Hand-over note, visit to the robot maker's wrist team

They need a servo motor with a holding brake and a resolver for a wrist axis of their heavy robots, 6,000 a year. Many go out singly as spares from their web shop. Returns come mostly from dirt that got into the cable opening in transit, and from sensors not set to the rotor. So it must ship closed and ready aligned.

**Duty**
- 7 N m continuous at 3,000 rpm (2.2 kW), 21 N m peak, 5,000 rpm top speed.
- 3 x 400 V inverter, 20 A peak.
- With power off, the brake holds at least 9 N m. Its supply is 24 V DC, give or take 10%.
- The pinion's teeth push the shaft end sideways with 1,500 N at peak torque, at the middle of its free length. Bearings: 20,000 h at continuous torque.

**Fit**
- Wrist bore 95 mm, 15 mm deep, with gear oil behind it.
- Four M8 bolts on a 145 mm circle, tightened from behind the motor with a long key. Fitters now lever stuck motors out and damage the wrist; that must stop.
- Pinion bore 16 mm with a 5 mm key. The shaft's tip is 45 mm ahead of the mounting face.
- The harness arrives from the shaft side. Its plugs, up to 26 x 14 mm, carry eight power and six resolver contacts, and are mated by thumb with up to 100 N.

**Limits**
- 200 mm behind the mounting face, 145 mm wide, 110 mm from the axis on the harness side.
- 10 kg, since one fitter holds it overhead.
- Air at 40 °C, coolant spray, IP65 once the robot's own gland cover is on. The wrist casting takes heat.

**Cost:** €400 complete, from our factory.

**Design reasoning**

**What the wrist asks of the motor**

The 1,500 N tooth force acts 30 mm ahead of the mounting face. At continuous torque it is a third of that, 500 N. The brake must open at 21.6 V with a hot coil, and hold when its lining has worn. The mounting bolts stand 72.5 mm from the axis, and a key has to reach each of them along the whole motor.

**How large the rotor has to be**

I choose magnets 62 mm across on a 60 mm stack. At 7 N m the shear in the air gap is 7 / (2π x 0.031² x 0.06) = 19 kPa, and three times that at peak.

A longer, slimmer motor is the alternative. Using all 200 mm of length gives a 79 mm stack and lets the rotor shrink to 62 x √(60/79) = 54 mm. That saves 8 mm of diameter, which nothing needs, and takes 158 pairs of sheets where 120 will do.

**A body that lets the key past**

The frame is 130 mm across its flats, with its corners cut back to a radius of 62 mm. An M8 cap head reaches in to 72.5 - 6.5 = 66 mm, so the key has a clear channel.

One deep die casting could hold everything. But 1° of draft over 100 mm takes 1.7 mm, and the wall beside the channel is only 3.5 mm at the registers. An extrusion has no draft. So the body is a sawn length of 6063 between two A380 die castings, each centred by a spigot and clocked by a dowel. The body's M6 screws sit beside the corners, clear of the mounting bolts. Two M6 threads, each beside a mounting hole, take the screws that later jack the motor out. M10 threads in the mounting holes themselves would press their screws on the rims of the wrist's M8 holes, and may mark them. Beside the holes an M10 has no room: the body's side is 6 mm from the thread's middle, and an M6 cap head takes 5 mm of that. The recess in the flange's front ends 3 mm short of the threads.

**Twelve coils in whole sheets**

Twelve slots and ten poles put one coil on each tooth. The brake begins 13 mm behind the stack, which is too little for end turns that cross several teeth.

Separate teeth would wind more easily, but 72,000 of them a year would need locating and joining. The cost target decides for whole stamped sheets, wound in place. The slot mouth is 3.5 mm; two layers of 0.25 mm paper leave a 3 mm lane for a 2.2 mm needle. The same moulded PPS cap serves both ends of each tooth.

Each coil has 40 turns of 0.95 mm wire. At an estimated 1.17 N m an ampere, 7 N m takes 6 A, and the cold copper loses 3 x 6² x 0.63 = 68 W. Filled epoxy carries this heat from coils to iron. A thermistor bead sits in each phase.

The stack is shrunk into the body with 0.2 mm of interference. With the body at 110 °C and the stack at 120 °C, the aluminium outgrows the steel by 112 x (23.4 x 90 - 12 x 100) x 10⁻⁶ = 0.1 mm, so half is left.

The magnets are glued and banded with 0.3 mm of glass fibre. At 5,000 rpm each pulls with 0.0126 x 0.029 x 524² = 100 N, which puts about 18 MPa into the band. The rear half of the rotor is turned by 3° against cogging.

**Shaft and bearings under the pinion**

The front bearing is a sealed 6205, centred 34.5 mm behind the tooth force; the rear one is a 6004, 136.5 mm further back. The front one carries 1,500 x 171 / 136.5 = 1,880 N at peak and 626 N at continuous torque. With a dynamic rating of 14 kN, that gives (14,000 / 626)³ million turns, or 62,000 h at 3,000 rpm.

Where the 16 mm end meets its shoulder, bending is 1,500 x 14 / 402 = 52 MPa, which is light for 42CrMo4.

A warm aluminium seat loses its grip on the bearing, so a screwed steel ring clamps the front one. The rear one floats, preloaded by a wave washer, with an O-ring against creep.

**Where the brake goes**

The brake pack is 34 mm deep. Ahead of the front bearing it would raise that bearing's load to 1,500 x 171 / 102.6 = 2,500 N. Between bearing and rotor, its lead would have to cross the stator. It goes at the rear.

Six springs of 86 N press on two faces at a mean radius of 37.5 mm: 516 x 2 x 0.0375 x 0.28 = 10.8 N m at a low friction of 0.28, and 13.5 N m at 0.35. The air gap is 0.2 mm. It may double with wear, and there is no adjuster. Disc, armature and spacers are therefore finished to 0.02 mm.

**Closing the motor blind**

The rear housing goes on with the brake already inside it. The disc's toothed bore is 43 mm at its narrowest and passes over the 42 mm bearing; pointed teeth on the hub then find its gaps.

The winding's leads must pass the brake too. A moulded connection ring holds the links between coils, and its stiff arm runs past a flat on the brake. The arm's socket comes through a window in the housing, where a fluororubber collar steadies it.

**Cables, plugs and oil**

Under the cover, short leads join the stator, the brake and the earth screw to an eight-pole plug. The resolver has a six-pole plug. Both snap into a bent steel bracket; a 100 N thumb presses 13.5 mm above its feet. The nearer foot takes up to 0.9 of that, at most 0.9 x 100 x 13.5 / (7.6 x 1.9² / 6) = 266 MPa at its screw hole, which S355 bears. The opening faces the shaft side, is about 29.6 x 17.6 mm at its narrowest, and is taped for shipping.

A fluororubber lip seal and an O-ring on the pilot hold back the oil. O-rings close the body's joints, and a gasket closes the cover. The rear housing may reach an estimated 105 °C, and nitrile is good for about 100 °C in long use, so gasket and collar are fluororubber, like the O-rings.

**Order of assembly and service**

The potted stator goes into the hot body. The rotor, with front flange and both bearings on its shaft, enters from the front; the rear housing with the brake follows. Then come the resolver, plugs and cover. With the brake powered open, direct current in two phases holds the rotor while the resolver is turned to its angle and clamped. The resolver can be reached under the cover; the brake comes out with the rear housing.

**Check against the brief**

- Continuous 7 N m at 3,000 rpm: to be tested in air of 40 °C. The winding is estimated at 130 °C on a good heat sink.
- Peak 21 N m within 20 A: to be tested; 21 / 1.17 = 18 A before saturation.
- 5,000 rpm on 400 V: to be tested. The winding generates 1.17 / √3 x 524 = 354 V, and needs an estimated 390 V at 7 N m. That is thin, and counts on hot magnets. Cold ones add about a tenth, which takes the need at 7 N m past 400 V. If that torque is wanted at top speed from cold, the coils need fewer turns, or the inverter must weaken the field, which the robot maker has yet to confirm.
- Holding 9 N m: met if friction stays at 0.28 or more, 10.5 N m with a worn lining, where the springs still press with 500 N.
- Brake release at 21.6 V: to be tested. With the coil at 150 °C and the gap worn to 0.4 mm, the pull is estimated at 520 N against 500 N. If the springs' tolerance uses that up, wear must end at a gap of 0.35 mm, where the pull is about (0.4 / 0.35)² = 1.3 times as high.
- Tooth force of 1,500 N: met. The 52 MPa in bending at the shaft's step become at most about 3 x 52 = 156 MPa in its sharp corner; 42CrMo4 bears some 300 MPa in rotating bending even unhardened.
- Bearing life: fatigue met, 62,000 h against 20,000 h; grease life when hot is to be tested.
- Bore, bolts and pinion: met, with a 95 mm pilot 15 mm long, a 145 mm circle, and a 16 mm shaft end with a 5 mm keyway, its tip 45 mm ahead of the face.
- Removal without levers: to be tested. Two M6 screws push the motor out. They stay 10.2 - 3 = 7.2 mm from the middle of the wrist's M8 holes, whose rims lie at 4 mm, so they meet plain wrist face. At 1,500 N each, a tip of 18 mm² presses with 1,500 / 18 = 83 MPa, which cast metal bears. How hard a stuck motor must be pushed is the open point.
- Harness: opening and thumb load met, for plugs of 26 x 14 mm and 100 N. Between the motor's plugs and the box's wall, about 23 mm is left for the harness plugs and the bend of their wires; that fit is to be tested.
- Length 200 mm: met, 181 mm. Width 145 mm: met, 130 mm. Height 110 mm: met, 100 mm.
- Mass 10 kg: met, 8.89 kg.
- IP65 with the gland cover on, and tightness against the gear oil: to be tested.
- Shipped aligned: met, by setting the resolver here. Shipped closed: the tape's hold in transit is to be tested.
- €400: not costed; parts and labour must be priced before release. The extruded body, whole stator sheets and shared tooth cap serve it.

One more point stays open. Play in the brake's splines lets the locked shaft rock by 0.24 / 22.4 rad, about 0.6°. Above half the holding torque, the armature's play on its spacers adds 0.3 / 46.5 rad, about 0.4°. The wrist team has still to say whether that will do; if not, both need a closer fit.

design.py (build123d, millimetres) builds the pieces and their assembly, and ends with product, the parts list, where each made piece names the folder of its shop programs. Its other words: bodies: what moves as one, the first standing still; joins: how the copies of a body hold; joints: a tree, each at 0 in the pose drawn; after: joints that move first; flexible: thin and springy; stops: copies that meet at the end of a range; springs: their two ends; cables: drawn only; order: each copy with the way it comes from, and how far; show: about six seconds of the product at work; part_of: the larger machine; in_place: wound, tied or threaded where it sits; yearly: how many are made in a year; spec: the ratings, loads, sizes and flows of such a product; drives: what moves each axis; tools: tool points with their payload. Part 1 of 3:

FILE: design.py
"""Servo motor for a heavy robot's wrist axis: 130 frame, 12 slots, 10 poles, 24 V holding brake, resolver.

Pieces are drawn with z along the shaft toward the rear and y toward the connection box.
"""
from functools import cache
from math import atan, cos, degrees, radians, sin, tan

from build123d import *


# Frame section: four flats, and a channel at each corner for the mounting bolt's key
FRAME = 130
HALF = FRAME / 2
FLAT_LONG, FLAT_SHORT = 42, 38  # a flat reaches further on the side of its body screw
FLAT_MID = (FLAT_SHORT - FLAT_LONG) / 2
CHANNEL_R, CHANNEL_FILLET, EDGE_R = 62, 3, 2.5
BODY_SCREW = (-36, 58)
COVER_SCREW = (32.5, 58.5)
DOWEL_AT, DOWEL_D, DOWEL_L, DOWEL_OUT = (-27, 59), 4, 10, 3
DOWEL_HOLE_D, DOWEL_HOLE_DEPTH, DOWEL_DRILL = 4.3, 4, 8  # the dowels only clock the castings
STOCK = 0.5  # left on the die castings for machining
DRAFT_OUT, DRAFT_IN, DRAFT_SHALLOW = 1, 2, 3
CAST_FILLET, LEAD_IN = 0.8, 0.5
LOCK_WASHER_T = 1.6  # DIN 7980 for M6
CLEAR = {3: 3.4, 4: 4.5, 5: 5.5, 6: 6.6, 8: 9}
PITCH = {3: 0.5, 4: 0.7, 5: 0.8, 6: 1, 10: 1.5}
LEAD_AT = 180  # degrees round the shaft at which the winding's leads pass the brake

# Spigot and O-ring at both ends of the body
SPIGOT_BORE, SPIGOT_PLAY, SPIGOT_L, SPIGOT_IN_R = 117, 0.05, 8, 55.3
JOINT_RING_D, JOINT_CORD, JOINT_GROOVE_W, JOINT_GROOVE_AT = 114, 2, 2.65, 3
MOUTH, MOUTH_L = 0.8, 1.5  # the body's lead-in is wider than the free O-ring

# Front flange
FLANGE_T, EAR_T, EAR_R, EAR_DRAFT, LAND_DRAFT = 16, 14, 22, 1.3, 20
PILOT_D, PILOT_L, PILOT_CHAMFER = 95, 15, 1.5  # IEC 60072 pilot of 95
PILOT_RING_D, PILOT_CORD, PILOT_GROOVE_W, PILOT_GROOVE_Z = 90, 3, 4, -7.5
BOLT_PCD, BOLT_HOLE = 145, CLEAR[8]
JACK_THREAD, JACK_AT = 6, (44, 58.5)  # beside two opposite bolt holes: the screws that jack the motor out press on plain wrist face
NOTCH_W, NOTCH_DEPTH, NOTCH_LEAN = 14, 9.5, 15
FACE_POCKET, FACE_POCKET_X, FACE_POCKET_R = (62, 22.5), -24, 57.5  # ends short of the bolts and the jack threads
FLANGE_WALL, RIB_T, RIB_TOP = 4, 3, 9
SEAL_SHAFT_D, SEAL_D, SEAL_W, SEAL_SEAT_Z, SEAL_WEB_D = 22, 40, 7, -7.5, 36  # DIN 3760 seal
FRONT_BEARING, FRONT_BEARING_Z = (25, 52, 15, 33.6), -3  # 6205: bore, outside, width, inner ring
FRONT_RELIEF_D, FRONT_RELIEF_DEPTH = 46, 1.5
RETAINER_Z = FRONT_BEARING_Z + FRONT_BEARING[2]
FRONT_SEAT_TIGHT, RETAINER_NIP = 0.02, 0.2  # an N7 seat, shallower than the ring, so that the retainer clamps it
RETAINER_BOSS_Z = RETAINER_Z - RETAINER_NIP
RETAINER_D, RETAINER_T, RETAINER_PCD, RETAINER_BOSS_W = 81, 3.04, 68, 8
RETAINER_THREAD, RETAINER_DRILL = 9, 11.5

# Body
BODY_L = 100
BODY_Z = FLANGE_T
BODY_VOID_D, BODY_THREAD, BODY_DRILL = 108, 16, 19.5
BODY_RELIEF_W, BODY_RELIEF_DEPTH = 2, 0.5
REGISTER_L, SEAT_BEYOND, KEY_GROOVE_W = SPIGOT_L + 0.5, 4, 3.3
FRONT_REGISTER_UNDER = 0.1  # bored this much small: the stack, shrunk in beside it, opens it to a transition fit on the flange's spigot

# Stator: 40 turns of 0.95 mm wire a tooth, four teeth in series a phase, in star; 0.63 ohm a phase.
# Teeth 1, 4, 5, 8, 9 and 12 are wound one way, the others the other way
SLOTS, SHEET, SHEETS = 12, 0.5, 120
STACK, STACK_Z = SHEET * SHEETS, 26
STACK_END = STACK_Z + STACK
STATOR_D, STATOR_BORE = 112, 64
STATOR_SHRINK = 0.2  # half of it is left with the body at 110 C and the stack at 120 C
TOOTH_W, SHOE_BACK, YOKE_BACK, SLOT_MOUTH, SLOT_CORNER = 9, 34, 49.5, 3.5, 0.3
STATOR_KEY_R = 1.5  # nose by which the sheets are stacked, and which clocks the stack in the body's groove
FIRST_TOOTH = LEAD_AT - 180 / SLOTS

# Insulation: paper lines each slot and stands out of the stack; the insulators on the teeth's ends lap it inside the slot
PAPER_T, PAPER_OUT, PAPER_PLAY, LINER_LIP_R = 0.25, 3, 0.05, 32.4
NEEDLE_LANE = SLOT_MOUTH - 2 * PAPER_T  # stays clear from the bore to the yoke, for a winding needle of 2.2
SLEEVE_L, SLEEVE_WALL, SLEEVE_CROWN, SLEEVE_DRAFT = 4, 0.8, 1.2, 0.5
SLEEVE_W = TOOTH_W + 2 * (PAPER_T + PAPER_PLAY + SLEEVE_WALL)
CHEEK_T, CHEEK_H, CHEEK_W, CHEEK_RIB, CHEEK_RIB_X = 1, 7.5, (15.2, 24), (0.9, 1.8), 3.5
CHEEK_Y = (SHOE_BACK + PAPER_T + PAPER_PLAY + CHEEK_T / 2, YOKE_BACK - PAPER_T - PAPER_PLAY - CHEEK_T / 2)
COIL_Y = (CHEEK_Y[0] + CHEEK_T / 2, CHEEK_Y[1] - CHEEK_T / 2)
COIL_BUILD = (1.9, 5.7)  # thickness of the winding at the shoe and at the yoke
THERMISTOR, THERMISTOR_Y, SENSED_TEETH = (5, 3, 2), 41, (11, 1, 2)  # one bead in each of W, U and V

# Connection ring: a groove for each link of the winding, a shut back toward the brake, and an arm for the stator's socket
LINK_D, LINK_GROOVE_W, STAR_GROOVE_W, GROOVE_DEPTH, GROOVE_WALL = 1.8, 2.1, 4.2, 2.2, 1
LINK_R = [37 + k * (LINK_GROOVE_W + GROOVE_WALL) for k in range(3)]
STAR_R = LINK_R[-1] + (LINK_GROOVE_W + STAR_GROOVE_W) / 2 + GROOVE_WALL
SKIRT_R, SKIRT_T, RING_BACK_T, LEAD_SECTOR = 55.3, 1.4, 1.8, 52
FIN, FIN_H = (5, 1.6), 5.5  # three fins between the insulators' cheeks centre and clock the ring
SPLICE, SPLICE_AT = (3.8, 7, 2.2), LEAD_AT + 210
ARM_R, ARM_L, ARM_WALL, ARM_GUSSET = 49, 45, 1.1, 3.5

# Rotor
POLES, CORE_BORE, CORE_D, CORE_FLAT = 10, 30, 59, 27
CORE_HOLE_D, CORE_HOLE_PCD = 4, 41
SKEW = 3  # the rear half is turned by half a period of the cogging
MAGNET_W, MAGNET_PLAY, MAGNET_D, MAGNET_L = 15.4, 0.1, 62, STACK / 2 - 0.3
BAND_T = 0.3  # leaves an air gap of 0.7
RING_D, RING_BORE, RING_T = 60, 29.98, 4

# Rear housing
REAR_Z = BODY_Z + BODY_L
REAR_L, LUG_T, POCKET_R, LIP_R = 37.5, 10, 7, 3.5
BOX_TOP, BOX_TOP_W, BOX_SHOULDER, BOX_FRONT, BOX_BLEND, BOX_ROOT_R = 100, 64, 74, 8, 12, 2
BOX_SCREW = (32.5, 77)  # either side of the box's middle
REAR_WALL, REAR_BOSS_R, WELL_FLOOR = 3.5, 5, 5
CUP_R, WEB_FROM = 56.5, (25, 23)
POST_CORE, POST_CORE_AT, POST_CORE_DEPTH = (10, 7), (31.5, 57), 22
LUG_CORE_D, LUG_CORE_AT, LUG_CORE_DEPTH = 7.5, (-34.5, 53.5), 6
LEAD_CORE_D, LEAD_CORE_DEPTH = 3.9, 11.5  # cored leads of the tapped holes
BOX_BORE_D, BOX_BORE_DEPTH = 6.6, 9.5  # the box's two threads begin this deep
REGISTER_Z, BRAKE_SEAT_Z, DECK_Z = 17, 19, 23
REAR_BEARING, WAVE_ROOM = (20, 42, 12, 27), 2  # 6004
WAVE_GROOVE_D, WAVE_GROOVE_W = 43, 3  # keeps the wave washer captive
CREEP_CORD, CREEP_GROOVE_D, CREEP_GROOVE_W, CREEP_GROOVE_Z = 1.5, 44.5, 2, 23  # an O-ring keeps the floating ring from creeping
HUB_R, HUB_TOP, REAR_RIB_H, REAR_RIB_L = 24.3, 45, 5, 20
ENTRY, ENTRY_CORNER, ENTRY_Y, ENTRY_SCREW_X = (30, 18), 4, 84, 20.5  # passes the harness's plugs, and takes its gland cover
ENTRY_THREAD, ENTRY_DRILL, ENTRY_BOSS_H = 7, 8.5, 8
TAPE_T, TAPE_INSET = 0.15, 1
PASSAGE_PLAY, PASSAGE_T, PASSAGE_FUNNEL = 1, 2.4, 5  # the window that passes the stator's socket
EARTH_R, EARTH_ANGLE, POST_R, BRACKET_SEAT = 42, 240, 4.5, 30
COVER_THREAD, COVER_DRILL, SMALL_THREAD, SMALL_DRILL = 9.5, 12, 7, 9

# Gasket and cover
GASKET_T, GASKET_SQUEEZED = 1, 0.8  # with the five screws at 2 N m
RIM_INSET = 0.5  # what the housing's draft has taken off at the gasket
COVER_Z = REAR_Z + REAR_L + GASKET_SQUEEZED
COVER_H, DOME_R, COVER_ROUND, COVER_EDGE, COVER_DRAFT = 26.7, 540, 9, 2.3, 1.3
SCALLOP_R, SCALLOP_SEAT, SCALLOP_EDGE = 5.75, 8, 0.8
COVER_WALL, PAD_CORE, PAD_CORE_AT, PAD_CORE_DEPTH = 3, (15.5, 7), (-35, 57.9), 17

# Brake: six springs of 86 N on two faces at a radius of 37.5 hold 13.5 N m at a friction of 0.35, and 10.8 at 0.28.
# Disc, armature and spacers are finished to 0.02, which sets the gap. At 21.6 V and 150 C the coil pulls
# 520 N across a gap of 0.4, twice the new one, where the springs press with 500 N
BRAKE_D, BRAKE_BORE, BRAKE_L, BRAKE_PLAY, BRAKE_GAP = 102, 44, 21, 0.1, 0.2
BRAKE_FLAT = 45  # leaves room for the connection ring's arm
BRAKE_GROOVE, BRAKE_GROOVE_DEPTH, BRAKE_COIL_PLAY = (60, 84), 16, 0.3
BRAKE_PCD, BRAKE_THREAD, BRAKE_DRILL = 93, 9, 11.5
SPRING_AT, SPACER_AT, BRAKE_SCREW_AT, BRAKE_LEAD_AT = LEAD_AT + 30, LEAD_AT + 60, LEAD_AT + 75, LEAD_AT - 30  # degrees round the shaft
BRAKE_LEAD_R, BRAKE_LEAD_HOLE, DECK_LEAD_HOLE = sum(BRAKE_GROOVE) / 4, 8, 9
SPRINGS, SPRING_D, SPRING_WIRE, SPRING_COILS, SPRING_FREE = 6, 6, 1.1, 9, 21.3
SPRING_POCKET_D, SPRING_POCKET_DEPTH = 6.5, 15
SPRING_L = SPRING_POCKET_DEPTH + BRAKE_GAP
ARMATURE_T, ARMATURE_BORE, PLATE_T, PLATE_BORE, PLATE_NOTCH = 4.5, 47.5, 3.2, 60, 4.4
PLATE_D = BRAKE_D - 1
DISC_T, DISC_D, DISC_DRAFT, DISC_LEAD_IN = 5, 85, 0.6, 0.3
LINING_BORE, DISC_RELIEF = 65, 0.4  # only the rim bears
SPACER_D, SPACER_BORE, SPACER_PLAY = 7, 4.2, 0.3
SPACER_L = DISC_T + ARMATURE_T + BRAKE_GAP
BRAKE_Z = REAR_Z + BRAKE_SEAT_Z - BRAKE_L
ARMATURE_Z = BRAKE_Z - BRAKE_GAP - ARMATURE_T
DISC_Z = ARMATURE_Z - DISC_T
PLATE_Z = DISC_Z - PLATE_T
SPLINES, SPLINE_ROOT_D, SPLINE_TIP_D, SPLINE_W, SPLINE_PLAY, SPLINE_CORNER = 20, 42.5, 46.5, 3.4, 0.12, 0.4  # the disc passes over the rear bearing
SPLINE_POINT_L, SPLINE_POINT, SPLINE_LAND = 2.5, (0.8, 0.8), 0.2  # the hub's teeth are pointed, and find the disc's gaps
SPLINE_HUB_Z, SPLINE_HUB_L, SPLINE_HUB_BORE, HUB_END_PLAY = 99, 14, 25, 0.15
HUB_CLIP_Z = SPLINE_HUB_Z + SPLINE_HUB_L + HUB_END_PLAY
KEY, KEY_DEPTH, HUB_KEYWAY_TO = (8, 7, 12), 4, 15.8  # DIN 6885 A

# Resolver, size 15
RESOLVER_D, RESOLVER_NECK_D, RESOLVER_L, RESOLVER_FLANGE_D, RESOLVER_FLANGE_T = 37, 34, 16, 41, 2
RESOLVER_BORE, RESOLVER_GAP_D, RESOLVER_PLAY = 12, 21, 0.03
RESOLVER_PILOT_L = 9
RESOLVER_RIM_L = RESOLVER_PILOT_L + RESOLVER_FLANGE_T
RESOLVER_Z = REAR_Z + HUB_TOP - RESOLVER_PILOT_L
CLAMP_PCD, CLAMP_D, CLAMP_T, CLAMP_AT = 45, 10.4, 2.2, 30
CLAMP_HEEL = RESOLVER_FLANGE_T

# Shaft
SHAFT_END_D, SHAFT_END_L = 16, 30
SHAFT_TIP = -PILOT_L - SHAFT_END_L
PINION_PLAY = 1  # the pinion's shoulder stands this far out of the pilot
END_KEYWAY = (5, 3, 20)  # DIN 6885: width, depth, length
END_THREAD, END_DRILL, END_MOUTH_D, CENTRE_D = 12.5, 17, 6, 4  # DIN 332 centre holes, M5 in front
FIT_TIGHT, FIT_CORE, FIT_SLIP = 0.01, 0.05, 0.03
SHOULDER_D, COLLAR_D, COLLAR_L, WAIST_D, TAIL_D = 31, 36, 4, 28, 16
CIRCLIP_GROOVE_D, CIRCLIP_GROOVE_W, CIRCLIP_T = 23.9, 1.3, 1.2  # DIN 471 for a 25 shaft
NUT_D, NUT_PITCH, NUT_RELIEF_D, NUT_RELIEF_W, SHAFT_TAIL = 10, 0.75, 8.8, 2, 174.5
REAR_BEARING_Z = REAR_Z + BRAKE_SEAT_Z

# Plugs, their bracket and the leads' grommet
BRACKET_T, BRACKET_BEND_R, BRACKET_X, BRACKET_H, BRACKET_FOOT_W = 1.9, 2, (-24, 24), 23.4, 11
BRACKET_Y, BRACKET_SCREW_Y, BRACKET_FOOT_L, BRACKET_RELIEF, BRACKET_CORNER, WINDOW_CORNER = 63, 46, 22, 4.4, 2, 0.6
BRACKET_SCREW_X = (BRACKET_X[0] + BRACKET_FOOT_W / 2, BRACKET_X[1] - BRACKET_FOOT_W / 2)
PLUG_Z, PLUG_BACK, PLUG_NOSE, PLUG_PLAY = 13.5, 7, 10, 0.1
BRACKET_Z = REAR_Z + BRACKET_SEAT
POWER_PLUG = dict(x=-7.5, w=26, h=13.4, columns=4, pitch=6.2)
SIGNAL_PLUG = dict(x=15, w=10, h=7, columns=3, pitch=3)
STATOR_PLUG = dict(w=22, t=6, corner=2, poles=5, pitch=4.2)
BRAKE_PLUG = dict(w=7, t=4.2, corner=1.2, poles=2, pitch=3)
SOCKET_NOSE, SOCKET_TAIL, SOCKET_BARB, SOCKET_BARB_Z, SHROUD_T, LINE_PLUG_L = 6.5, 6, 0.4, 1.8, 1, 10.5
PHASE_D, WIRE_D, SIGNAL_D = 2.4, 1.5, 1  # over the insulation of 1.5, 0.5 and 0.25 mm2
LUG_SHEET, LUG_L, LUG_BARREL_D, LUG_TURN, EARTH_WASHER_T = 0.8, 13, 3.6, 30, 0.5
GROMMET_LIP, GROMMET_LIP_T, GROMMET_TIGHT = 1.5, 1.5, 0.2
LINE_PLUG_Z = REAR_Z + DECK_Z + GROMMET_LIP_T

FAR = 300  # reaches past everything
BASE = (Align.CENTER, Align.CENTER, Align.MIN)
HANG = (Align.CENTER, Align.CENTER, Align.MAX)


def polar(r, angle):
    return r * cos(radians(angle)), r * sin(radians(angle))


def circle_of(pcd, count, start=0):
    return [polar(pcd / 2, start + 360 * k / count) for k in range(count)]


def quarters(x, y):
    return [(x, y), (-y, x), (-x, -y), (y, -x)]


def slope(length, draft):
    return length * tan(radians(draft))


BOX_SCREWS = [(FLAT_MID + side * BOX_SCREW[0], BOX_SCREW[1]) for side in (-1, 1)]
CORNER_SCREWS = quarters(*COVER_SCREW)[1:]
COVER_SCREWS = CORNER_SCREWS + BOX_SCREWS
ENTRY_SCREWS = [(FLAT_MID + side * ENTRY_SCREW_X, ENTRY_Y) for side in (-1, 1)]
BRACKET_SCREWS = [(x, BRACKET_SCREW_Y) for x in BRACKET_SCREW_X]
BOLTS = circle_of(BOLT_PCD, 4, 45)
JACK_HOLES = quarters(*JACK_AT)[::2]
RETAINER_SCREWS = circle_of(RETAINER_PCD, 3, 90)
BRAKE_SCREWS = circle_of(BRAKE_PCD, 3, BRAKE_SCREW_AT)
SPACERS = circle_of(BRAKE_PCD, 3, SPACER_AT)
SPRING_PLACES = circle_of(BRAKE_PCD, SPRINGS, SPRING_AT)
CLAMP_SCREWS = circle_of(CLAMP_PCD, 3, CLAMP_AT)
BRAKE_LEAD = polar(BRAKE_LEAD_R, BRAKE_LEAD_AT)
STATOR_KEY = polar(STATOR_D / 2, FIRST_TOOTH)
EARTH_AT = polar(EARTH_R, EARTH_ANGLE)
ARM_AT = polar(ARM_R, LEAD_AT)


# ---------------------------------------------------------------- sketches and tools that several pieces share

def half_section(points, radius=0, rounded=()):
    """The (r, z) outline of a round feature; the corners numbered in `rounded` get the radius."""
    with BuildSketch() as section:
        with BuildLine():
            Polyline(*points, close=True)
        make_face()
        if rounded:
            fillet([section.vertices().sort_by_distance((*points[k], 0))[0] for k in rounded], radius)
    return Plane.XZ * section.sketch


def drafted(sketch, z, height, draft):
    """Prisms that narrow from z, upward or downward."""
    way, prisms = (1 if height > 0 else -1), []
    for face in sketch.faces():
        prism = Solid.extrude(Pos(0, 0, z) * face, (0, 0, height))
        walls = [f for f in prism.faces() if abs(f.normal_at().Z) < 0.5]
        prisms.append(prism.draft(walls, Plane((0, 0, z), z_dir=(0, 0, way)), draft))
    return prisms


def cored(sketch, z, height, draft):
    """Blind cores of a die, rounded at their tips."""
    return [prism.fillet(CAST_FILLET, prism.edges().group_by(Axis.Z)[-1 if height > 0 else 0]) for prism in drafted(sketch, z, height, draft)]


def discs(places, radius):
    with BuildSketch() as sketch:
        with Locations(*places):
            Circle(radius)
    return sketch.sketch


def bores(places, z, way, d, depth, thread=None):
    """Drilled holes from z, upward (way 1) or downward (-1), with a 140 degree point. thread: its length."""
    core = (d - PITCH[d] if thread else d) / 2
    outline = [(0, 0), (d / 2, 0)]
    outline += [(d / 2, thread), (core, thread)] if thread else []
    outline += [(core, depth), (0, depth + slope(core, 20))]
    hole = Solid.revolve(half_section([(r, z + way * h) for r, h in outline]).face(), 360, Axis.Z)
    return [Pos(x, y) * hole for x, y in places]


def corners(sketch):
    """The vertices at which an outline turns."""
    edges, found = sketch.edges(), []
    for vertex in sketch.vertices():
        spot = Vector(vertex)
        ways = [e.tangent_at(t) for e in edges for t in (0, 1) if (e.position_at(t) - spot).length < 1e-4]
        if abs(ways[0].dot(ways[1])) < 0.9999:
            found.append(vertex)
    return ShapeList(found)


def near(vertices, places, reach):
    return [v for v in vertices if any((Vector(v) - Vector(p)).length < reach for p in places)]


def nooks(r, on_corners, on_box):
    """Round-bottomed recesses about screws, open to the outside: at a flat's end, and in the box's sides."""
    with BuildSketch() as sketch:
        for x, y in on_corners:
            with Locations((x + (20 - r) * (1 if x > 0 else -1), y + (20 - r) * (1 if y > 0 else -1))):
                RectangleRounded(40, 40, r)
        for x, y in on_box:
            with Locations((x + (10 if x > 0 else -10), y)):
                SlotCenterToCenter(20, 2 * r)
    return sketch.sketch


def frame_corners(inset=0):
    with BuildSketch() as sketch:
        Circle(CHANNEL_R - inset)
        with PolarLocations(0, 4), Locations((FLAT_MID, 0)):
            Rectangle(FLAT_LONG + FLAT_SHORT - 2 * inset, HALF - inset, align=(Align.CENTER, Align.MIN))
    return sketch.sketch


@cache
def frame_outline():
    with BuildSketch() as sketch:
        add(frame_corners())
        fillet([v for v in corners(sketch) if Vector(v).length < HALF], CHANNEL_FILLET)
        fillet(corners(sketch), EDGE_R)
    return sketch.sketch


def box_outline(inset=0, foot=HALF - 15):
    wide, narrow = (FLAT_LONG + FLAT_SHORT) / 2, BOX_TOP_W / 2
    with BuildSketch() as sketch:
        with Locations((FLAT_MID, 0)):
            Polygon((wide, foot), (wide, BOX_SHOULDER), (narrow, BOX_TOP), (-narrow, BOX_TOP), (-wide, BOX_SHOULDER), (-wide, foot), align=None)
        if inset:
            offset(amount=-inset, kind=Kind.INTERSECTION)
    return sketch.sketch


def rear_corners(inset, under_box=True):
    """Frame and box, less the long pockets of the four body screws. The cover spans the one under the box."""
    first, *others = quarters(*BODY_SCREW)
    with BuildSketch() as sketch:
        add(frame_corners(inset))
        add(box_outline(inset))
        add(nooks(POCKET_R + inset, others, [first] if under_box else []), mode=Mode.SUBTRACT)
    return sketch.sketch


@cache
def rear_outline(inset=0, under_box=True, edges=True):
    lips = quarters(-FLAT_LONG, BODY_SCREW[1] - POCKET_R)
    shoulders = [(-FLAT_LONG, BOX_SHOULDER), (FLAT_SHORT, BOX_SHOULDER)]
    with BuildSketch() as sketch:
        add(rear_corners(inset, under_box))
        fillet([v for v in corners(sketch) if Vector(v).length < CHANNEL_R + 0.1], CHANNEL_FILLET + inset)
        fillet(near(corners(sketch), lips, 2), LIP_R - inset)
        fillet(near(corners(sketch), shoulders, 2), BOX_BLEND - inset)
        if edges:
            fillet(corners(sketch), EDGE_R - inset)
    return sketch.sketch


@cache
def room_outline(wall, boss_r, bridge=6.5):
    """What a wall leaves free at the gasket, with a boss at each cover screw. A bridge ties one boss to the pocket under it."""
    inset = RIM_INSET + wall
    start, end = BODY_SCREW[0] + POCKET_R + inset, COVER_SCREW[0] - boss_r
    with BuildSketch() as sketch:
        add(box_outline(inset, foot=BODY_SCREW[1] - inset))
        add(nooks(POCKET_R + inset, [], [BODY_SCREW]), mode=Mode.SUBTRACT)
        with Locations((BODY_SCREW[0] + bridge, BOX_SCREW[1])):
            Rectangle(20, 20, align=(Align.MAX, Align.MAX), mode=Mode.SUBTRACT)
        with Locations((start, 0)):
            Rectangle(FLAT_SHORT - inset - start, BODY_SCREW[1], align=(Align.MIN, Align.MIN))
        Circle(CHANNEL_R - inset)
        with PolarLocations(0, 3, 90, 270), Locations((start, 0)):
            Rectangle(end - start, HALF - inset, align=(Align.MIN, Align.MIN))
        add(discs(BOX_SCREWS, boss_r), mode=Mode.SUBTRACT)
        with Locations(BOX_SCREWS[1]):
            Rectangle(20, boss_r, align=(Align.MIN, Align.MAX), mode=Mode.SUBTRACT)
        fillet(corners(sketch), 1.6)
    return sketch.sketch


def spigot_outline(face, way):
    """The finished spigot from its root to its tip, with the O-ring's groove."""
    r, root = (SPIGOT_BORE - SPIGOT_PLAY) / 2, JOINT_RING_D / 2
    a, b = JOINT_GROOVE_AT - JOINT_GROOVE_W / 2, JOINT_GROOVE_AT + JOINT_GROOVE_W / 2
    outline = [(r, 0), (r, a), (root, a), (root, b), (r, b), (r, SPIGOT_L - LEAD_IN), (r - LEAD_IN, SPIGOT_L)]
    return [(x, face + way * z) for x, z in outline]


def cast_spigot(face, way):
    r = SPIGOT_BORE / 2 + STOCK
    return half_section([(0, face), (r + slope(SPIGOT_L + STOCK, DRAFT_SHALLOW), face), (r, face + way * (SPIGOT_L + STOCK)), (0, face + way * (SPIGOT_L + STOCK))])


def spline_outline(play=0.0):
    with BuildSketch() as sketch:
        with PolarLocations(0, SPLINES):
            Rectangle(SPLINE_W + 2 * play, SPLINE_TIP_D, align=(Align.CENTER, Align.MIN))
        Circle(SPLINE_TIP_D / 2 + 2 * play, mode=Mode.INTERSECT)
        Circle(SPLINE_ROOT_D / 2 + 2 * play)
        fillet(corners(sketch), SPLINE_CORNER)
    return sketch.sketch


# ---------------------------------------------------------------- housing

@cache
def flange_casting():
    """Die casting, parted at the back of the ears."""
    top, floor, deep = FLANGE_T + SPIGOT_L + STOCK, FLANGE_WALL + STOCK, SEAL_SEAT_Z + FLANGE_WALL
    boss_top, boss_r = RETAINER_BOSS_Z + STOCK, FRONT_BEARING[1] / 2 + FLANGE_WALL
    pilot_in, seat, web = PILOT_RING_D / 2 - RIB_T, FRONT_BEARING[1] / 2 - STOCK, SEAL_WEB_D / 2 - STOCK
    with BuildSketch() as plate:
        RectangleRounded(FRAME, FRAME, EAR_R)
    with BuildSketch() as pockets:  # the screws' notches
        with PolarLocations(0, 4), Locations((FACE_POCKET_X, HALF - REAR_WALL)):
            Rectangle(*FACE_POCKET, align=(Align.MIN, Align.MAX))
        Circle(CHANNEL_R + 1)
        Rectangle(FRAME - 2 * REAR_WALL, FRAME - 2 * REAR_WALL, mode=Mode.INTERSECT)
        with PolarLocations(0, 4), Locations(Location(BODY_SCREW, 90 + NOTCH_LEAN)), Locations((10, 0)):
            SlotCenterToCenter(20, NOTCH_W)
        Circle(FACE_POCKET_R, mode=Mode.SUBTRACT)
        fillet(corners(pockets), 1.4)
    with BuildSketch() as ribs:
        with PolarLocations((boss_r + SPIGOT_IN_R) / 2, 6, 30):
            Rectangle(SPIGOT_IN_R - boss_r + 4, RIB_T + 2 * slope(RIB_TOP - deep, DRAFT_IN) - 1)
    with BuildSketch() as bosses:
        with PolarLocations(RETAINER_PCD / 2 - 1.5, 3, 90):
            RectangleRounded(RETAINER_BOSS_W + 4, RETAINER_BOSS_W + 2 * slope(boss_top - deep, 1.5), 4)
    with BuildPart() as hollow:
        revolve(half_section([
            (SPIGOT_IN_R, top), (SPIGOT_IN_R - slope(top - floor, DRAFT_IN), floor), (pilot_in, floor),
            (pilot_in - slope(floor - deep, DRAFT_SHALLOW), deep), (boss_r + slope(boss_top - deep, DRAFT_IN), deep),
            (boss_r, boss_top), (seat, boss_top), (seat - slope(FRONT_BEARING[2], DRAFT_IN), FRONT_BEARING_Z + STOCK),
            (web, FRONT_BEARING_Z + STOCK), (web - 0.3, SEAL_SEAT_Z - STOCK), (0, SEAL_SEAT_Z - STOCK), (0, top)],
            1.2, (1, 2, 3, 4, 7)), Axis.Z)
        add(drafted(ribs.sketch, deep - 1, RIB_TOP - deep + 1, 1.5), mode=Mode.SUBTRACT)
        add(drafted(bosses.sketch, deep - 1, boss_top - deep + 1, 1.5), mode=Mode.SUBTRACT)
        fillet([e for e in sharp_edges(hollow.part, above=deep - 1) if e.bounding_box().max.Z < deep + 0.01], CAST_FILLET)
    with BuildPart() as casting:
        add(drafted(plate.sketch, EAR_T, -EAR_T - STOCK, EAR_DRAFT))
        add(drafted(frame_outline(), EAR_T, FLANGE_T + STOCK - EAR_T, LAND_DRAFT))
        revolve(cast_spigot(FLANGE_T, 1), Axis.Z)
        add(drafted(discs([(0, 0)], PILOT_D / 2 + 2 * STOCK), 0, -PILOT_L - STOCK, DRAFT_IN))
        add(hollow.part, mode=Mode.SUBTRACT)
        add(drafted(discs([(0, 0)], SEAL_D / 2 - STOCK), -PILOT_L - STOCK, PILOT_L + SEAL_SEAT_Z, DRAFT_SHALLOW), mode=Mode.SUBTRACT)
        revolve(half_section([  # recess in the pilot's face
            (SEAL_D / 2 + FLANGE_WALL, -PILOT_L - STOCK), (SEAL_D / 2 + FLANGE_WALL + 0.5, SEAL_SEAT_Z - STOCK),
            (pilot_in - 0.5, SEAL_SEAT_Z - STOCK), (pilot_in, -PILOT_L - STOCK)], 1.5, (1, 2)), Axis.Z, mode=Mode.SUBTRACT)
        add(cored(pockets.sketch, -STOCK, NOTCH_DEPTH + STOCK, DRAFT_SHALLOW), mode=Mode.SUBTRACT)
        add(drafted(discs(BOLTS, BOLT_HOLE / 2 - STOCK), -STOCK, EAR_T + STOCK, 2.5), mode=Mode.SUBTRACT)
    return casting.part


def flange_front_outline():
    """The turned front from the seal's seat to the mounting face."""
    seal, r, root = SEAL_D / 2, PILOT_D / 2, PILOT_RING_D / 2
    a, b = PILOT_GROOVE_Z - PILOT_GROOVE_W / 2, PILOT_GROOVE_Z + PILOT_GROOVE_W / 2
    return [(seal, SEAL_SEAT_Z), (seal, 1 - PILOT_L), (seal + LEAD_IN, -PILOT_L), (r - PILOT_CHAMFER, -PILOT_L), (r, PILOT_CHAMFER - PILOT_L),
            (r, a), (root, a), (root, b), (r, b), (r, 0)]


def flange_bore_outline():
    """The turned bore from the retainer's face to the seal's web."""
    seat, relief, web = (FRONT_BEARING[1] - FRONT_SEAT_TIGHT) / 2, FRONT_RELIEF_D / 2, SEAL_WEB_D / 2
    low = FRONT_BEARING_Z - FRONT_RELIEF_DEPTH
    return [(seat + LEAD_IN, RETAINER_BOSS_Z), (seat, RETAINER_BOSS_Z - LEAD_IN), (seat, FRONT_BEARING_Z), (relief, FRONT_BEARING_Z),
            (relief, low), (web, low), (web, SEAL_SEAT_Z - 1)]


def make_front_flange():
    tip, reach = FLANGE_T + SPIGOT_L, RETAINER_D / 2 + 2
    with BuildPart() as flange:
        add(flange_casting())
        revolve(half_section([(0, SEAL_SEAT_Z), *flange_front_outline(), (FAR, 0), (FAR, -FAR), (0, -FAR)]), Axis.Z, mode=Mode.SUBTRACT)
        revolve(half_section([(FAR, FLANGE_T), *spigot_outline(FLANGE_T, 1), (reach, tip), (reach, RETAINER_BOSS_Z), *flange_bore_outline(),
                              (0, SEAL_SEAT_Z - 1), (0, FAR), (FAR, FAR)]), Axis.Z, mode=Mode.SUBTRACT)
        with Locations(*BOLTS):
            Hole(BOLT_HOLE / 2)
        with Locations(*JACK_HOLES):
            Hole(JACK_THREAD / 2)
        with Locations(*quarters(*BODY_SCREW)):
            Hole(CLEAR[6] / 2)
        add(bores(RETAINER_SCREWS, RETAINER_BOSS_Z, -1, 4, RETAINER_DRILL, RETAINER_THREAD), mode=Mode.SUBTRACT)
        add(bores([DOWEL_AT], FLANGE_T, -1, DOWEL_HOLE_D, DOWEL_HOLE_DEPTH), mode=Mode.SUBTRACT)
    return flange.part


def body_bore_outlines():
    """The front register, and the rear one with the stator's seat."""
    r, seat, shoulder = SPIGOT_BORE / 2, (STATOR_D - STATOR_SHRINK) / 2, STACK_Z - BODY_Z
    end, front_r = shoulder + STACK + SEAT_BEYOND, (SPIGOT_BORE - FRONT_REGISTER_UNDER) / 2
    front = [(r + MOUTH, 0), (front_r, MOUTH_L), (front_r, REGISTER_L), (BODY_VOID_D / 2, REGISTER_L)]
    rear = [(r + MOUTH, BODY_L), (r, BODY_L - MOUTH_L), (r, end + 3), (seat, end), (seat, shoulder), (BODY_VOID_D / 2, shoulder)]
    return front, rear


def body_void():
    """The profile's hollow as extruded, with the groove for the stator's nose."""
    with BuildSketch() as void:
        Circle(BODY_VOID_D / 2)
        with PolarLocations(STATOR_D / 2 - 5, 1, FIRST_TOOTH):
            SlotCenterToCenter(10, KEY_GROOVE_W)
    return void.sketch


def make_body():
    front, rear = body_bore_outlines()
    with BuildPart() as body:
        extrude(frame_outline(), BODY_L, dir=(0, 0, 1))
        extrude(body_void(), BODY_L, dir=(0, 0, 1), mode=Mode.SUBTRACT)
        revolve(half_section([(0, 0), *front, *rear[::-1], (0, BODY_L)]), Axis.Z, mode=Mode.SUBTRACT)
        with Locations((0, 0, STACK_Z - BODY_Z)):
            Cylinder(STATOR_D / 2 + BODY_RELIEF_DEPTH, BODY_RELIEF_W, align=BASE, mode=Mode.SUBTRACT)
        for z, way in ((0, 1), (BODY_L, -1)):
            add(bores(quarters(*BODY_SCREW), z, way, 6, BODY_DRILL, BODY_THREAD), mode=Mode.SUBTRACT)
            add(bores([DOWEL_AT], z, way, DOWEL_D, DOWEL_DRILL), mode=Mode.SUBTRACT)
    return body.part


def socket_outline(plug, grow=0.0):
    """The section of a single-row socket; its poles lie along y."""
    with BuildSketch() as sketch:
        RectangleRounded(plug["t"] + 2 * grow, plug["w"] + 2 * grow, plug["corner"] + grow)
    return sketch.sketch


def passage_outline(grow=0.0):
    return socket_outline(STATOR_PLUG, PASSAGE_PLAY + grow)


@cache
def rear_housing_casting():
    """Die casting, parted at the seats of the body screws. Its inside is."""
    top, tip, floor = REAR_L + STOCK, -SPIGOT_L - STOCK, BOX_FRONT + REAR_WALL
    cup = SPIGOT_IN_R - slope(REGISTER_Z - tip, DRAFT_IN)
    register, seat, pilot = BRAKE_D / 2 - STOCK, REAR_BEARING[1] / 2 - STOCK, RESOLVER_D / 2 - STOCK
    waist = DECK_Z - PASSAGE_T
    land, shoulder = BRAKE_SEAT_Z - STOCK, BRAKE_SEAT_Z + REAR_BEARING[2] + WAVE_ROOM - STOCK
    with BuildSketch() as nose:
        add(box_outline(foot=HALF - 5))
        fillet(nose.vertices().filter_by_position(Axis.Y, BOX_SHOULDER - 1, BOX_SHOULDER + 1), BOX_BLEND)
        fillet(nose.vertices().group_by(Axis.Y)[-1], EDGE_R)
    with BuildSketch() as deck:  # the brake's cup, tied into the four corners
        Circle(CUP_R + slope(DECK_Z - WELL_FLOOR, DRAFT_IN))
        with PolarLocations(0, 4), Locations(WEB_FROM):
            Rectangle(HALF - WEB_FROM[0], HALF - WEB_FROM[1], align=(Align.MIN, Align.MIN))
    with BuildSketch() as box_floor:
        with Locations((0, HALF - REAR_WALL - 0.5)):
            Rectangle(FRAME, HALF, align=(Align.CENTER, Align.MIN))
    with BuildSketch() as ribs:
        with PolarLocations(HUB_R - 2, 6):
            Rectangle(REAR_RIB_L, RIB_T, align=(Align.MIN, Align.CENTER))
    with BuildSketch() as hub:
        Circle(HUB_R + 0.8)
        with PolarLocations(CLAMP_PCD / 2, 3, CLAMP_AT):
            Circle(POST_R)
        fillet(corners(hub), 2)
    with BuildSketch() as entry:
        with Locations((FLAT_MID, ENTRY_Y)):
            RectangleRounded(*ENTRY, ENTRY_CORNER)
    with BuildSketch() as funnel:
        with Locations(ARM_AT):
            add(passage_outline(slope(waist - REGISTER_Z + 1, PASSAGE_FUNNEL) - slope(PASSAGE_T, DRAFT_SHALLOW)))
    with BuildSketch() as post_cores:
        with PolarLocations(0, 4), Locations(POST_CORE_AT):
            SlotOverall(*POST_CORE, rotation=90)
    with BuildPart() as room:
        add(drafted(room_outline(REAR_WALL, REAR_BOSS_R, bridge=2.5), top, WELL_FLOOR - top, 1.7))
        add(drafted(deck.sketch, WELL_FLOOR, DECK_Z - WELL_FLOOR, DRAFT_IN), mode=Mode.SUBTRACT)
        add(drafted(box_floor.sketch, WELL_FLOOR, floor - WELL_FLOOR, DRAFT_SHALLOW), mode=Mode.SUBTRACT)
    with BuildPart() as casting:
        add(drafted(frame_outline(), LUG_T, -LUG_T - STOCK, 1.5))
        add(drafted(rear_outline(), LUG_T, top - LUG_T, DRAFT_OUT))
        add(drafted(nose.sketch, LUG_T, BOX_FRONT - LUG_T, 8))
        fillet(casting.edges().filter_by(Axis.X).sort_by_distance((FLAT_MID, HALF, BOX_FRONT))[0], BOX_ROOT_R)
        revolve(cast_spigot(0, -1), Axis.Z)
        add(room.part, mode=Mode.SUBTRACT)
        add(drafted(hub.sketch, DECK_Z, HUB_TOP + STOCK - DECK_Z, DRAFT_IN))
        add(drafted(ribs.sketch, DECK_Z, REAR_RIB_H, DRAFT_SHALLOW))
        add(drafted(discs([EARTH_AT], POST_R + 1), DECK_Z, top - DECK_Z, DRAFT_SHALLOW))
        on_deck = casting.edges().filter_by_position(Axis.Z, DECK_Z - 0.01, DECK_Z + 0.01)
        fillet([e for e in on_deck if Vector(tuple(e @ 0.5)[:2]).length < CUP_R - 5], CAST_FILLET)
        add(drafted(discs(BRACKET_SCREWS, POST_R - 0.5), DECK_Z, BRACKET_SEAT + STOCK - DECK_Z, DRAFT_SHALLOW))
        add(drafted(discs(ENTRY_SCREWS, POST_R), floor, ENTRY_BOSS_H, DRAFT_SHALLOW))
        revolve(half_section([
            (0, tip), (SPIGOT_IN_R, tip), (cup, REGISTER_Z), (register, REGISTER_Z), (register - 0.2, land), (seat, land),
            (seat - slope(shoulder - land, DRAFT_IN), shoulder), (pilot, shoulder),
            (pilot - slope(HUB_TOP - shoulder, DRAFT_IN), HUB_TOP + STOCK), (0, HUB_TOP + STOCK)],
            CAST_FILLET, (2, 4, 6)), Axis.Z, mode=Mode.SUBTRACT)
        add(drafted(funnel.sketch, REGISTER_Z - 1, waist - REGISTER_Z + 1, PASSAGE_FUNNEL), mode=Mode.SUBTRACT)
        add(drafted(Pos(ARM_AT) * passage_outline(), DECK_Z, -PASSAGE_T, DRAFT_SHALLOW), mode=Mode.SUBTRACT)
        add(drafted(entry.sketch, floor, BOX_FRONT - floor, DRAFT_SHALLOW), mode=Mode.SUBTRACT)
        add(cored(post_cores.sketch, -STOCK, POST_CORE_DEPTH + STOCK, DRAFT_IN), mode=Mode.SUBTRACT)
        add(drafted(discs(quarters(*BODY_SCREW), CLEAR[6] / 2 - 0.25), -STOCK, LUG_T + STOCK, DRAFT_SHALLOW), mode=Mode.SUBTRACT)
        add(cored(discs(quarters(*LUG_CORE_AT), LUG_CORE_D / 2), -STOCK, LUG_CORE_DEPTH + STOCK, DRAFT_SHALLOW), mode=Mode.SUBTRACT)
        add(drafted(discs(quarters(*DOWEL_AT), DOWEL_D / 2 - 0.2), -STOCK, DOWEL_HOLE_DEPTH + STOCK, DRAFT_SHALLOW), mode=Mode.SUBTRACT)
        add(drafted(discs(BOX_SCREWS, BOX_BORE_D / 2), top, -STOCK - BOX_BORE_DEPTH, DRAFT_SHALLOW), mode=Mode.SUBTRACT)
        for places, z in (([*CORNER_SCREWS, EARTH_AT], top), (BOX_SCREWS, REAR_L - BOX_BORE_DEPTH)):
            add(drafted(discs(places, LEAD_CORE_D / 2), z, -LEAD_CORE_DEPTH, DRAFT_SHALLOW), mode=Mode.SUBTRACT)
    return casting.part


def rear_bore_outline():
    """The bore that is turned with the spigot: brake register, bearing seat and resolver seat."""
    register, seat, pilot = BRAKE_D / 2, (REAR_BEARING[1] + 2 * FIT_TIGHT) / 2, (RESOLVER_D + RESOLVER_PLAY) / 2
    shoulder = BRAKE_SEAT_Z + REAR_BEARING[2] + WAVE_ROOM
    return [(register + 2 * LEAD_IN, REGISTER_Z - LEAD_IN), (register, REGISTER_Z + LEAD_IN), (register, BRAKE_SEAT_Z), (seat + LEAD_IN, BRAKE_SEAT_Z),
            (seat, BRAKE_SEAT_Z + LEAD_IN), (seat, shoulder), (pilot, shoulder), (pilot, HUB_TOP + 2 * STOCK)]


def rear_seat_grooves():
    """(diameter, from, width) in the bearing's seat, for the O-ring and for the wave washer."""
    return [(CREEP_GROOVE_D, CREEP_GROOVE_Z - CREEP_GROOVE_W / 2, CREEP_GROOVE_W),
            (WAVE_GROOVE_D, BRAKE_SEAT_Z + REAR_BEARING[2] + WAVE_ROOM - WAVE_GROOVE_W, WAVE_GROOVE_W)]


def make_rear_housing():
    bore, seat = rear_bore_outline(), (RESOLVER_D + RESOLVER_PLAY) / 2
    with BuildPart() as housing:
        add(rear_housing_casting())
        revolve(half_section([(FAR, 0), *spigot_outline(0, -1), (bore[0][0], -SPIGOT_L), *bore, (0, bore[-1][1]), (0, -FAR), (FAR, -FAR)]), Axis.Z, mode=Mode.SUBTRACT)
        for d, z, w in rear_seat_grooves():
            with Locations((0, 0, z)):
                Cylinder(d / 2, w, align=BASE, mode=Mode.SUBTRACT)
        revolve(half_section([(0, HUB_TOP - LEAD_IN), (seat, HUB_TOP - LEAD_IN), (seat + LEAD_IN, HUB_TOP), (HUB_R + 6, HUB_TOP),
                              (HUB_R + 6, REAR_L), (FAR, REAR_L), (FAR, FAR), (0, FAR)]), Axis.Z, mode=Mode.SUBTRACT)
        add(bores(quarters(*BODY_SCREW), LUG_T, -1, CLEAR[6], LUG_T), mode=Mode.SUBTRACT)
        with Locations(*BRAKE_SCREWS):
            Hole(CLEAR[5] / 2)
        with Locations(BRAKE_LEAD):
            Hole(DECK_LEAD_HOLE / 2)
        add(bores([*CORNER_SCREWS, EARTH_AT], REAR_L, -1, 5, COVER_DRILL, COVER_THREAD), mode=Mode.SUBTRACT)
        add(bores(BOX_SCREWS, REAR_L - BOX_BORE_DEPTH, -1, 5, COVER_DRILL, COVER_THREAD), mode=Mode.SUBTRACT)
        extrude(Pos(0, 0, BRACKET_SEAT) * discs(BRACKET_SCREWS, POST_R), 2 * STOCK, mode=Mode.SUBTRACT)
        add(bores(BRACKET_SCREWS, BRACKET_SEAT, -1, 3, SMALL_DRILL, SMALL_THREAD), mode=Mode.SUBTRACT)
        add(bores(CLAMP_SCREWS, HUB_TOP, -1, 3, SMALL_DRILL, SMALL_THREAD), mode=Mode.SUBTRACT)
        add(bores(ENTRY_SCREWS, BOX_FRONT, 1, 4, ENTRY_DRILL, ENTRY_THREAD), mode=Mode.SUBTRACT)
        add(bores([DOWEL_AT], 0, 1, DOWEL_HOLE_D, DOWEL_HOLE_DEPTH), mode=Mode.SUBTRACT)
    return housing.part


def dome(sink=0.0):
    with BuildPart() as ball:
        with Locations((0, 0, COVER_H - DOME_R)):
            Sphere(DOME_R - sink, rotation=(0, 90, 0))
    return ball.part


@cache
def cover_casting():
    """Die casting, parted at its rim."""
    inner = HALF - RIM_INSET - COVER_WALL
    with BuildSketch() as pad_core:
        with Locations(PAD_CORE_AT):
            SlotOverall(*PAD_CORE, rotation=90)
    with BuildPart() as ceiling:
        with Locations((0, (BOX_TOP - HALF) / 2, -2 * STOCK)):
            Box(2 * inner + 0.2, 2 * inner + BOX_TOP - HALF + 0.2, COVER_H + 5, align=BASE)
        add(dome(COVER_WALL), mode=Mode.INTERSECT)
        fillet(ceiling.faces().filter_by(GeomType.SPHERE).edges(), COVER_ROUND - COVER_WALL + 1)
        add(drafted(room_outline(COVER_WALL, SCALLOP_R + COVER_WALL), -STOCK, COVER_H + 2, DRAFT_IN), mode=Mode.INTERSECT)
    with BuildPart() as casting:
        add(drafted(rear_outline(RIM_INSET, under_box=False, edges=False), -STOCK, COVER_H + 2, COVER_DRAFT))
        add(dome(), mode=Mode.INTERSECT)
        brow = casting.faces().filter_by(GeomType.SPHERE).edges()
        fillet([e for e in brow if e.length > BOX_TOP_W - 10], COVER_ROUND)
        fillet(sharp_edges(casting.part, above=0), COVER_EDGE)
        add(drafted(nooks(SCALLOP_R + slope(COVER_H - SCALLOP_SEAT, DRAFT_IN) - 0.4, CORNER_SCREWS, BOX_SCREWS), COVER_H, SCALLOP_SEAT - COVER_H, DRAFT_IN), mode=Mode.SUBTRACT)
        fillet(sharp_edges(casting.part, above=SCALLOP_SEAT + 0.1), SCALLOP_EDGE)
        add(ceiling.part, mode=Mode.SUBTRACT)
        add(cored(pad_core.sketch, -STOCK, PAD_CORE_DEPTH, DRAFT_SHALLOW), mode=Mode.SUBTRACT)
        add(drafted(discs(COVER_SCREWS, CLEAR[5] / 2 - 0.25), SCALLOP_SEAT, -SCALLOP_SEAT - STOCK, DRAFT_SHALLOW), mode=Mode.SUBTRACT)
    return casting.part


def sharp_edges(solid, above):
    faces = solid.faces()
    found = []
    for edge in solid.edges():
        sides = [f for f in faces if any(edge.is_same(e) for e in f.edges())]
        spot = edge.position_at(0.5)
        if spot.Z > above and len(sides) == 2 and sides[0].normal_at(spot).dot(sides[1].normal_at(spot)) < 0.9:
            found.append(edge)
    return found


def make_cover():
    with BuildPart() as cover:
        add(cover_casting())
        split(bisect_by=Plane.XY, keep=Keep.TOP)
        add(bores(COVER_SCREWS, 0, 1, CLEAR[5], SCALLOP_SEAT), mode=Mode.SUBTRACT)
    return cover.part


def gasket_outlines():
    return rear_outline(RIM_INSET, under_box=False), room_outline(REAR_WALL + 0.2, SCALLOP_R + COVER_WALL)


def make_cover_gasket():
    outer, inner = gasket_outlines()
    with BuildPart() as gasket:
        with BuildSketch():
            add(outer)
            add(inner, mode=Mode.SUBTRACT)
            with Locations(*COVER_SCREWS):
                Circle(CLEAR[5] / 2, mode=Mode.SUBTRACT)
        extrude(amount=GASKET_T)
    return gasket.part


def make_entry_tape():
    """Shuts the harness's opening until the motor is fitted."""
    with BuildPart() as tape:
        with BuildSketch():
            add(box_outline(TAPE_INSET, foot=HALF + BOX_ROOT_R))
        extrude(amount=TAPE_T)
    return tape.part


def make_bearing_retainer():
    with BuildPart() as retainer:
        with BuildSketch():
            Circle(RETAINER_D / 2)
            Circle(FRONT_RELIEF_D / 2, mode=Mode.SUBTRACT)
            with Locations(*RETAINER_SCREWS):
                Circle(CLEAR[4] / 2, mode=Mode.SUBTRACT)
        extrude(amount=RETAINER_T)
    return retainer.part


# ---------------------------------------------------------------- stator

def slot_outline(inset=0.0):
    """The slot on the y axis, from the bore outward, as (x, y, corner radius)."""
    half, mouth, shoe, yoke = 180 / SLOTS, SLOT_MOUTH / 2 - inset, SHOE_BACK + inset, YOKE_BACK - inset
    flank = lambda y: tuple(Vector(-TOOTH_W / 2 - inset, y).rotate(Axis.Z, -half))[:2]
    neck = (shoe - mouth * sin(radians(half))) / cos(radians(half))
    hollow = 0 if inset else SLOT_CORNER
    right = [(mouth, STATOR_BORE / 2 - 2, 0), (mouth, neck, SLOT_CORNER + inset), (*flank(shoe), hollow), (*flank(yoke), hollow)]
    return right + [(0, yoke / cos(radians(half)), 0)] + [(-x, y, r) for x, y, r in right[::-1]]


def slot_sketch(inset=0.0):
    with BuildSketch() as slot:
        Polygon(*[(x, y) for x, y, _ in slot_outline(inset)], align=None)
        for x, y, r in slot_outline(inset):
            if r:
                fillet(slot.vertices().sort_by_distance((x, y, 0))[0], r)
    return slot.sketch


def stator_rim():
    with BuildSketch() as rim:
        Circle(STATOR_D / 2)
        with Locations(STATOR_KEY):
            Circle(STATOR_KEY_R)
    return rim.sketch


def make_stator_lamination():
    slot = slot_sketch()
    with BuildPart() as sheet:
        with BuildSketch():
            add(stator_rim())
            Circle(STATOR_BORE / 2, mode=Mode.SUBTRACT)
            with PolarLocations(0, SLOTS):
                add(slot, mode=Mode.SUBTRACT)
        extrude(amount=SHEET)
    return sheet.part


def make_slot_liner():
    """Lines the slot on the y axis in one piece, mouth and all; z = 0 is the stack's front. Its ends are notched where the wire turns."""
    with BuildPart() as liner:
        with BuildSketch(Plane.XY.offset(-PAPER_OUT)):
            add(slot_sketch())
            add(slot_sketch(PAPER_T), mode=Mode.SUBTRACT)
            Circle(LINER_LIP_R, mode=Mode.SUBTRACT)
        extrude(amount=STACK + 2 * PAPER_OUT)
        for z in (-PAPER_OUT, STACK):
            with BuildSketch(Plane.XY.offset(z)):
                with PolarLocations(0, 2, -180 / SLOTS, 720 / SLOTS):
                    Rectangle(TOOTH_W + 4 * PAPER_T, STATOR_D, align=(Align.CENTER, Align.MIN))
            extrude(amount=PAPER_OUT, mode=Mode.SUBTRACT)
    return liner.part

def separator_sketch():
    with BuildSketch() as fold:
        for inset, mode in ((0, Mode.ADD), (PAPER_T, Mode.SUBTRACT)):
            with Locations((0, LINER_LIP_R + inset)):
                RectangleRounded(NEEDLE_LANE - 2 * inset, YOKE_BACK, 2 * PAPER_T - inset, align=(Align.CENTER, Align.MIN), mode=mode)
        Circle(COIL_Y[1] + 1, mode=Mode.INTERSECT)
    return fold.sketch


def make_phase_separator():
    """Folded paper that shuts the mouth of the slot on the y axis and stands between its two coils."""
    with BuildPart() as separator:
        with BuildSketch(Plane.XY.offset(-PAPER_OUT)):
            add(separator_sketch())
        extrude(amount=STACK + 2 * PAPER_OUT)
    return separator.part


@cache
def make_tooth_insulator():
    """The cap for one end of the tooth on the y axis; z = 0 is the stack's end, and its skirts reach into both slots."""
    middle, depth = sum(CHEEK_Y) / 2, CHEEK_Y[1] - CHEEK_Y[0]
    with BuildPart() as insulator:
        with BuildSketch(Plane.XY.offset(-SLEEVE_L)):
            with Locations((0, middle)):
                Rectangle(SLEEVE_W, depth)
        extrude(amount=SLEEVE_L + SLEEVE_CROWN, taper=SLEEVE_DRAFT)
        fillet(insulator.edges().group_by(Axis.Z)[-1].filter_by(Axis.Y), SLEEVE_CROWN)
        for y, width, back in zip(CHEEK_Y, CHEEK_W, (-1, 1)):
            with BuildSketch(Plane.XY.offset(-SLEEVE_L)):
                with Locations((0, y)):
                    Rectangle(width, CHEEK_T)
            extrude(amount=SLEEVE_L + CHEEK_H, taper=SLEEVE_DRAFT)
            with BuildSketch():
                with Locations((0, y + back * CHEEK_RIB[1] / 2)), GridLocations(2 * CHEEK_RIB_X, 0, 2, 1):
                    Rectangle(*CHEEK_RIB)
            extrude(amount=CHEEK_H, taper=SLEEVE_DRAFT)
        with BuildSketch(Plane.XY.offset(-SLEEVE_L)):
            with Locations((0, middle)):
                Rectangle(SLEEVE_W - 2 * SLEEVE_WALL, 2 * depth)
        extrude(amount=SLEEVE_L, taper=SLEEVE_DRAFT, mode=Mode.SUBTRACT)
    return insulator.part


def make_coil():
    """The winding of the tooth on the y axis, about the stack's middle."""
    length = STACK + 2 * SLEEVE_CROWN
    with BuildPart() as coil:
        for y, build in zip(COIL_Y, COIL_BUILD):
            with BuildSketch(Plane.XZ.offset(-y)):
                RectangleRounded(SLEEVE_W + 2 * build, length + 2 * build, SLEEVE_CROWN + build)
        loft(ruled=True)
        with BuildSketch(Plane.XZ):
            RectangleRounded(SLEEVE_W, length, SLEEVE_CROWN)
        extrude(amount=-STATOR_D, mode=Mode.SUBTRACT)
    return coil.part


def make_slot_resin():
    """The potting in the slot on the y axis: it carries the coils' heat across the gap that the insulators' skirts leave to the liner.
    It runs on round the coil ends, from the front cheeks to the connection ring, but is drawn only between the skirts"""
    section = [(SLEEVE_W / 2 + build, y) for y, build in zip(COIL_Y, COIL_BUILD)] + [(SLEEVE_W / 2, y) for y in COIL_Y[::-1]]
    with BuildSketch() as coil_sides:
        Polygon(*section, align=None, rotation=180 / SLOTS)
        mirror(about=Plane.YZ)
    with BuildPart() as resin:
        with BuildSketch():
            add(slot_sketch(PAPER_T))
            add(coil_sides.sketch, mode=Mode.SUBTRACT)
            add(separator_sketch(), mode=Mode.SUBTRACT)
            Rectangle(SLOT_MOUTH, LINER_LIP_R + 2 * PAPER_T, align=(Align.CENTER, Align.MIN), mode=Mode.SUBTRACT)
        extrude(amount=STACK - 2 * SLEEVE_L)
    return resin.part


def coil_end(y):
    """Where the rear end of a coil lies along the shaft, at y from it."""
    build = COIL_BUILD[0] + (COIL_BUILD[1] - COIL_BUILD[0]) * (y - COIL_Y[0]) / (COIL_Y[1] - COIL_Y[0])
    return STACK_END + SLEEVE_CROWN + build


def make_thermistor():
    with BuildPart() as thermistor:
        Box(*THERMISTOR, align=BASE)
        fillet(thermistor.edges().filter_by(Axis.Z), 0.8)
    return thermistor.part


def arm_room(inset, beyond=0.0):
    """The connection ring's arm with its gusset, from the ring's back to the socket; with an inset, the channel in it."""
    root, back = CHEEK_H + GROOVE_DEPTH, CHEEK_H + GROOVE_DEPTH + RING_BACK_T
    with BuildPart() as room:
        for z, gusset in ((root, ARM_GUSSET + RING_BACK_T), (back + ARM_GUSSET, 0), (ARM_L, 0)):
            lean = slope(ARM_L - z, SLEEVE_DRAFT)
            near, far = ARM_R - STATOR_PLUG["t"] / 2 - lean - gusset + inset * (1.4 if gusset else 1), ARM_R + STATOR_PLUG["t"] / 2 + lean + beyond
            with BuildSketch(Plane.XY.offset(z)), Locations((near, 0)):
                Rectangle(far - near, STATOR_PLUG["w"] + 2 * (lean - inset), align=(Align.MIN, Align.CENTER))
        loft(ruled=True)
    return room.part


@cache
def make_connection_ring():
    """z = 0 is the stack's rear end; the arm stands on +x, and its channel is open away from the brake."""
    root, back = CHEEK_H + GROOVE_DEPTH, CHEEK_H + GROOVE_DEPTH + RING_BACK_T
    bore, lean = LINK_R[0] - LINK_GROOVE_W / 2 - GROOVE_WALL, slope(back, DRAFT_OUT)
    walls = [r + (w + GROOVE_WALL) / 2 for r, w in zip([*LINK_R, STAR_R], [LINK_GROOVE_W] * 3 + [STAR_GROOVE_W])]
    with BuildSketch() as ribs:
        for r in walls[:0:-1]:
            Circle(r + GROOVE_WALL / 2)
            Circle(r - GROOVE_WALL / 2, mode=Mode.SUBTRACT)
        Polygon((0, 0), polar(FAR, -LEAD_SECTOR), polar(FAR, LEAD_SECTOR), align=None, mode=Mode.SUBTRACT)
        Circle(walls[0] + GROOVE_WALL / 2)
        Circle(walls[0] - GROOVE_WALL / 2, mode=Mode.SUBTRACT)
    with BuildSketch() as fins:
        with PolarLocations(SKIRT_R - SKIRT_T / 2 - FIN[0] / 2, 3, 60):
            Rectangle(*FIN)
    with BuildPart() as ring:
        revolve(half_section([(SKIRT_R, 0), (SKIRT_R - lean, back), (bore - 0.1, back), (bore, CHEEK_H), (bore + GROOVE_WALL, CHEEK_H),
                              (bore + GROOVE_WALL, root), (SKIRT_R - SKIRT_T - lean, root), (SKIRT_R - SKIRT_T, 0)], 0.4, (1, 6)), Axis.Z)
        extrude(Pos(0, 0, CHEEK_H) * ribs.sketch, GROOVE_DEPTH, dir=(0, 0, 1))
        add(drafted(fins.sketch, root, -FIN_H, SLEEVE_DRAFT))
        add(arm_room(0))
        add(arm_room(ARM_WALL), mode=Mode.SUBTRACT)
    return ring.part


def make_star_splice():
    """Drawn as crimped flat."""
    with BuildPart() as splice:
        Box(*SPLICE, align=HANG)
        fillet(splice.edges().filter_by(Axis.Y), 0.8)
    return splice.part
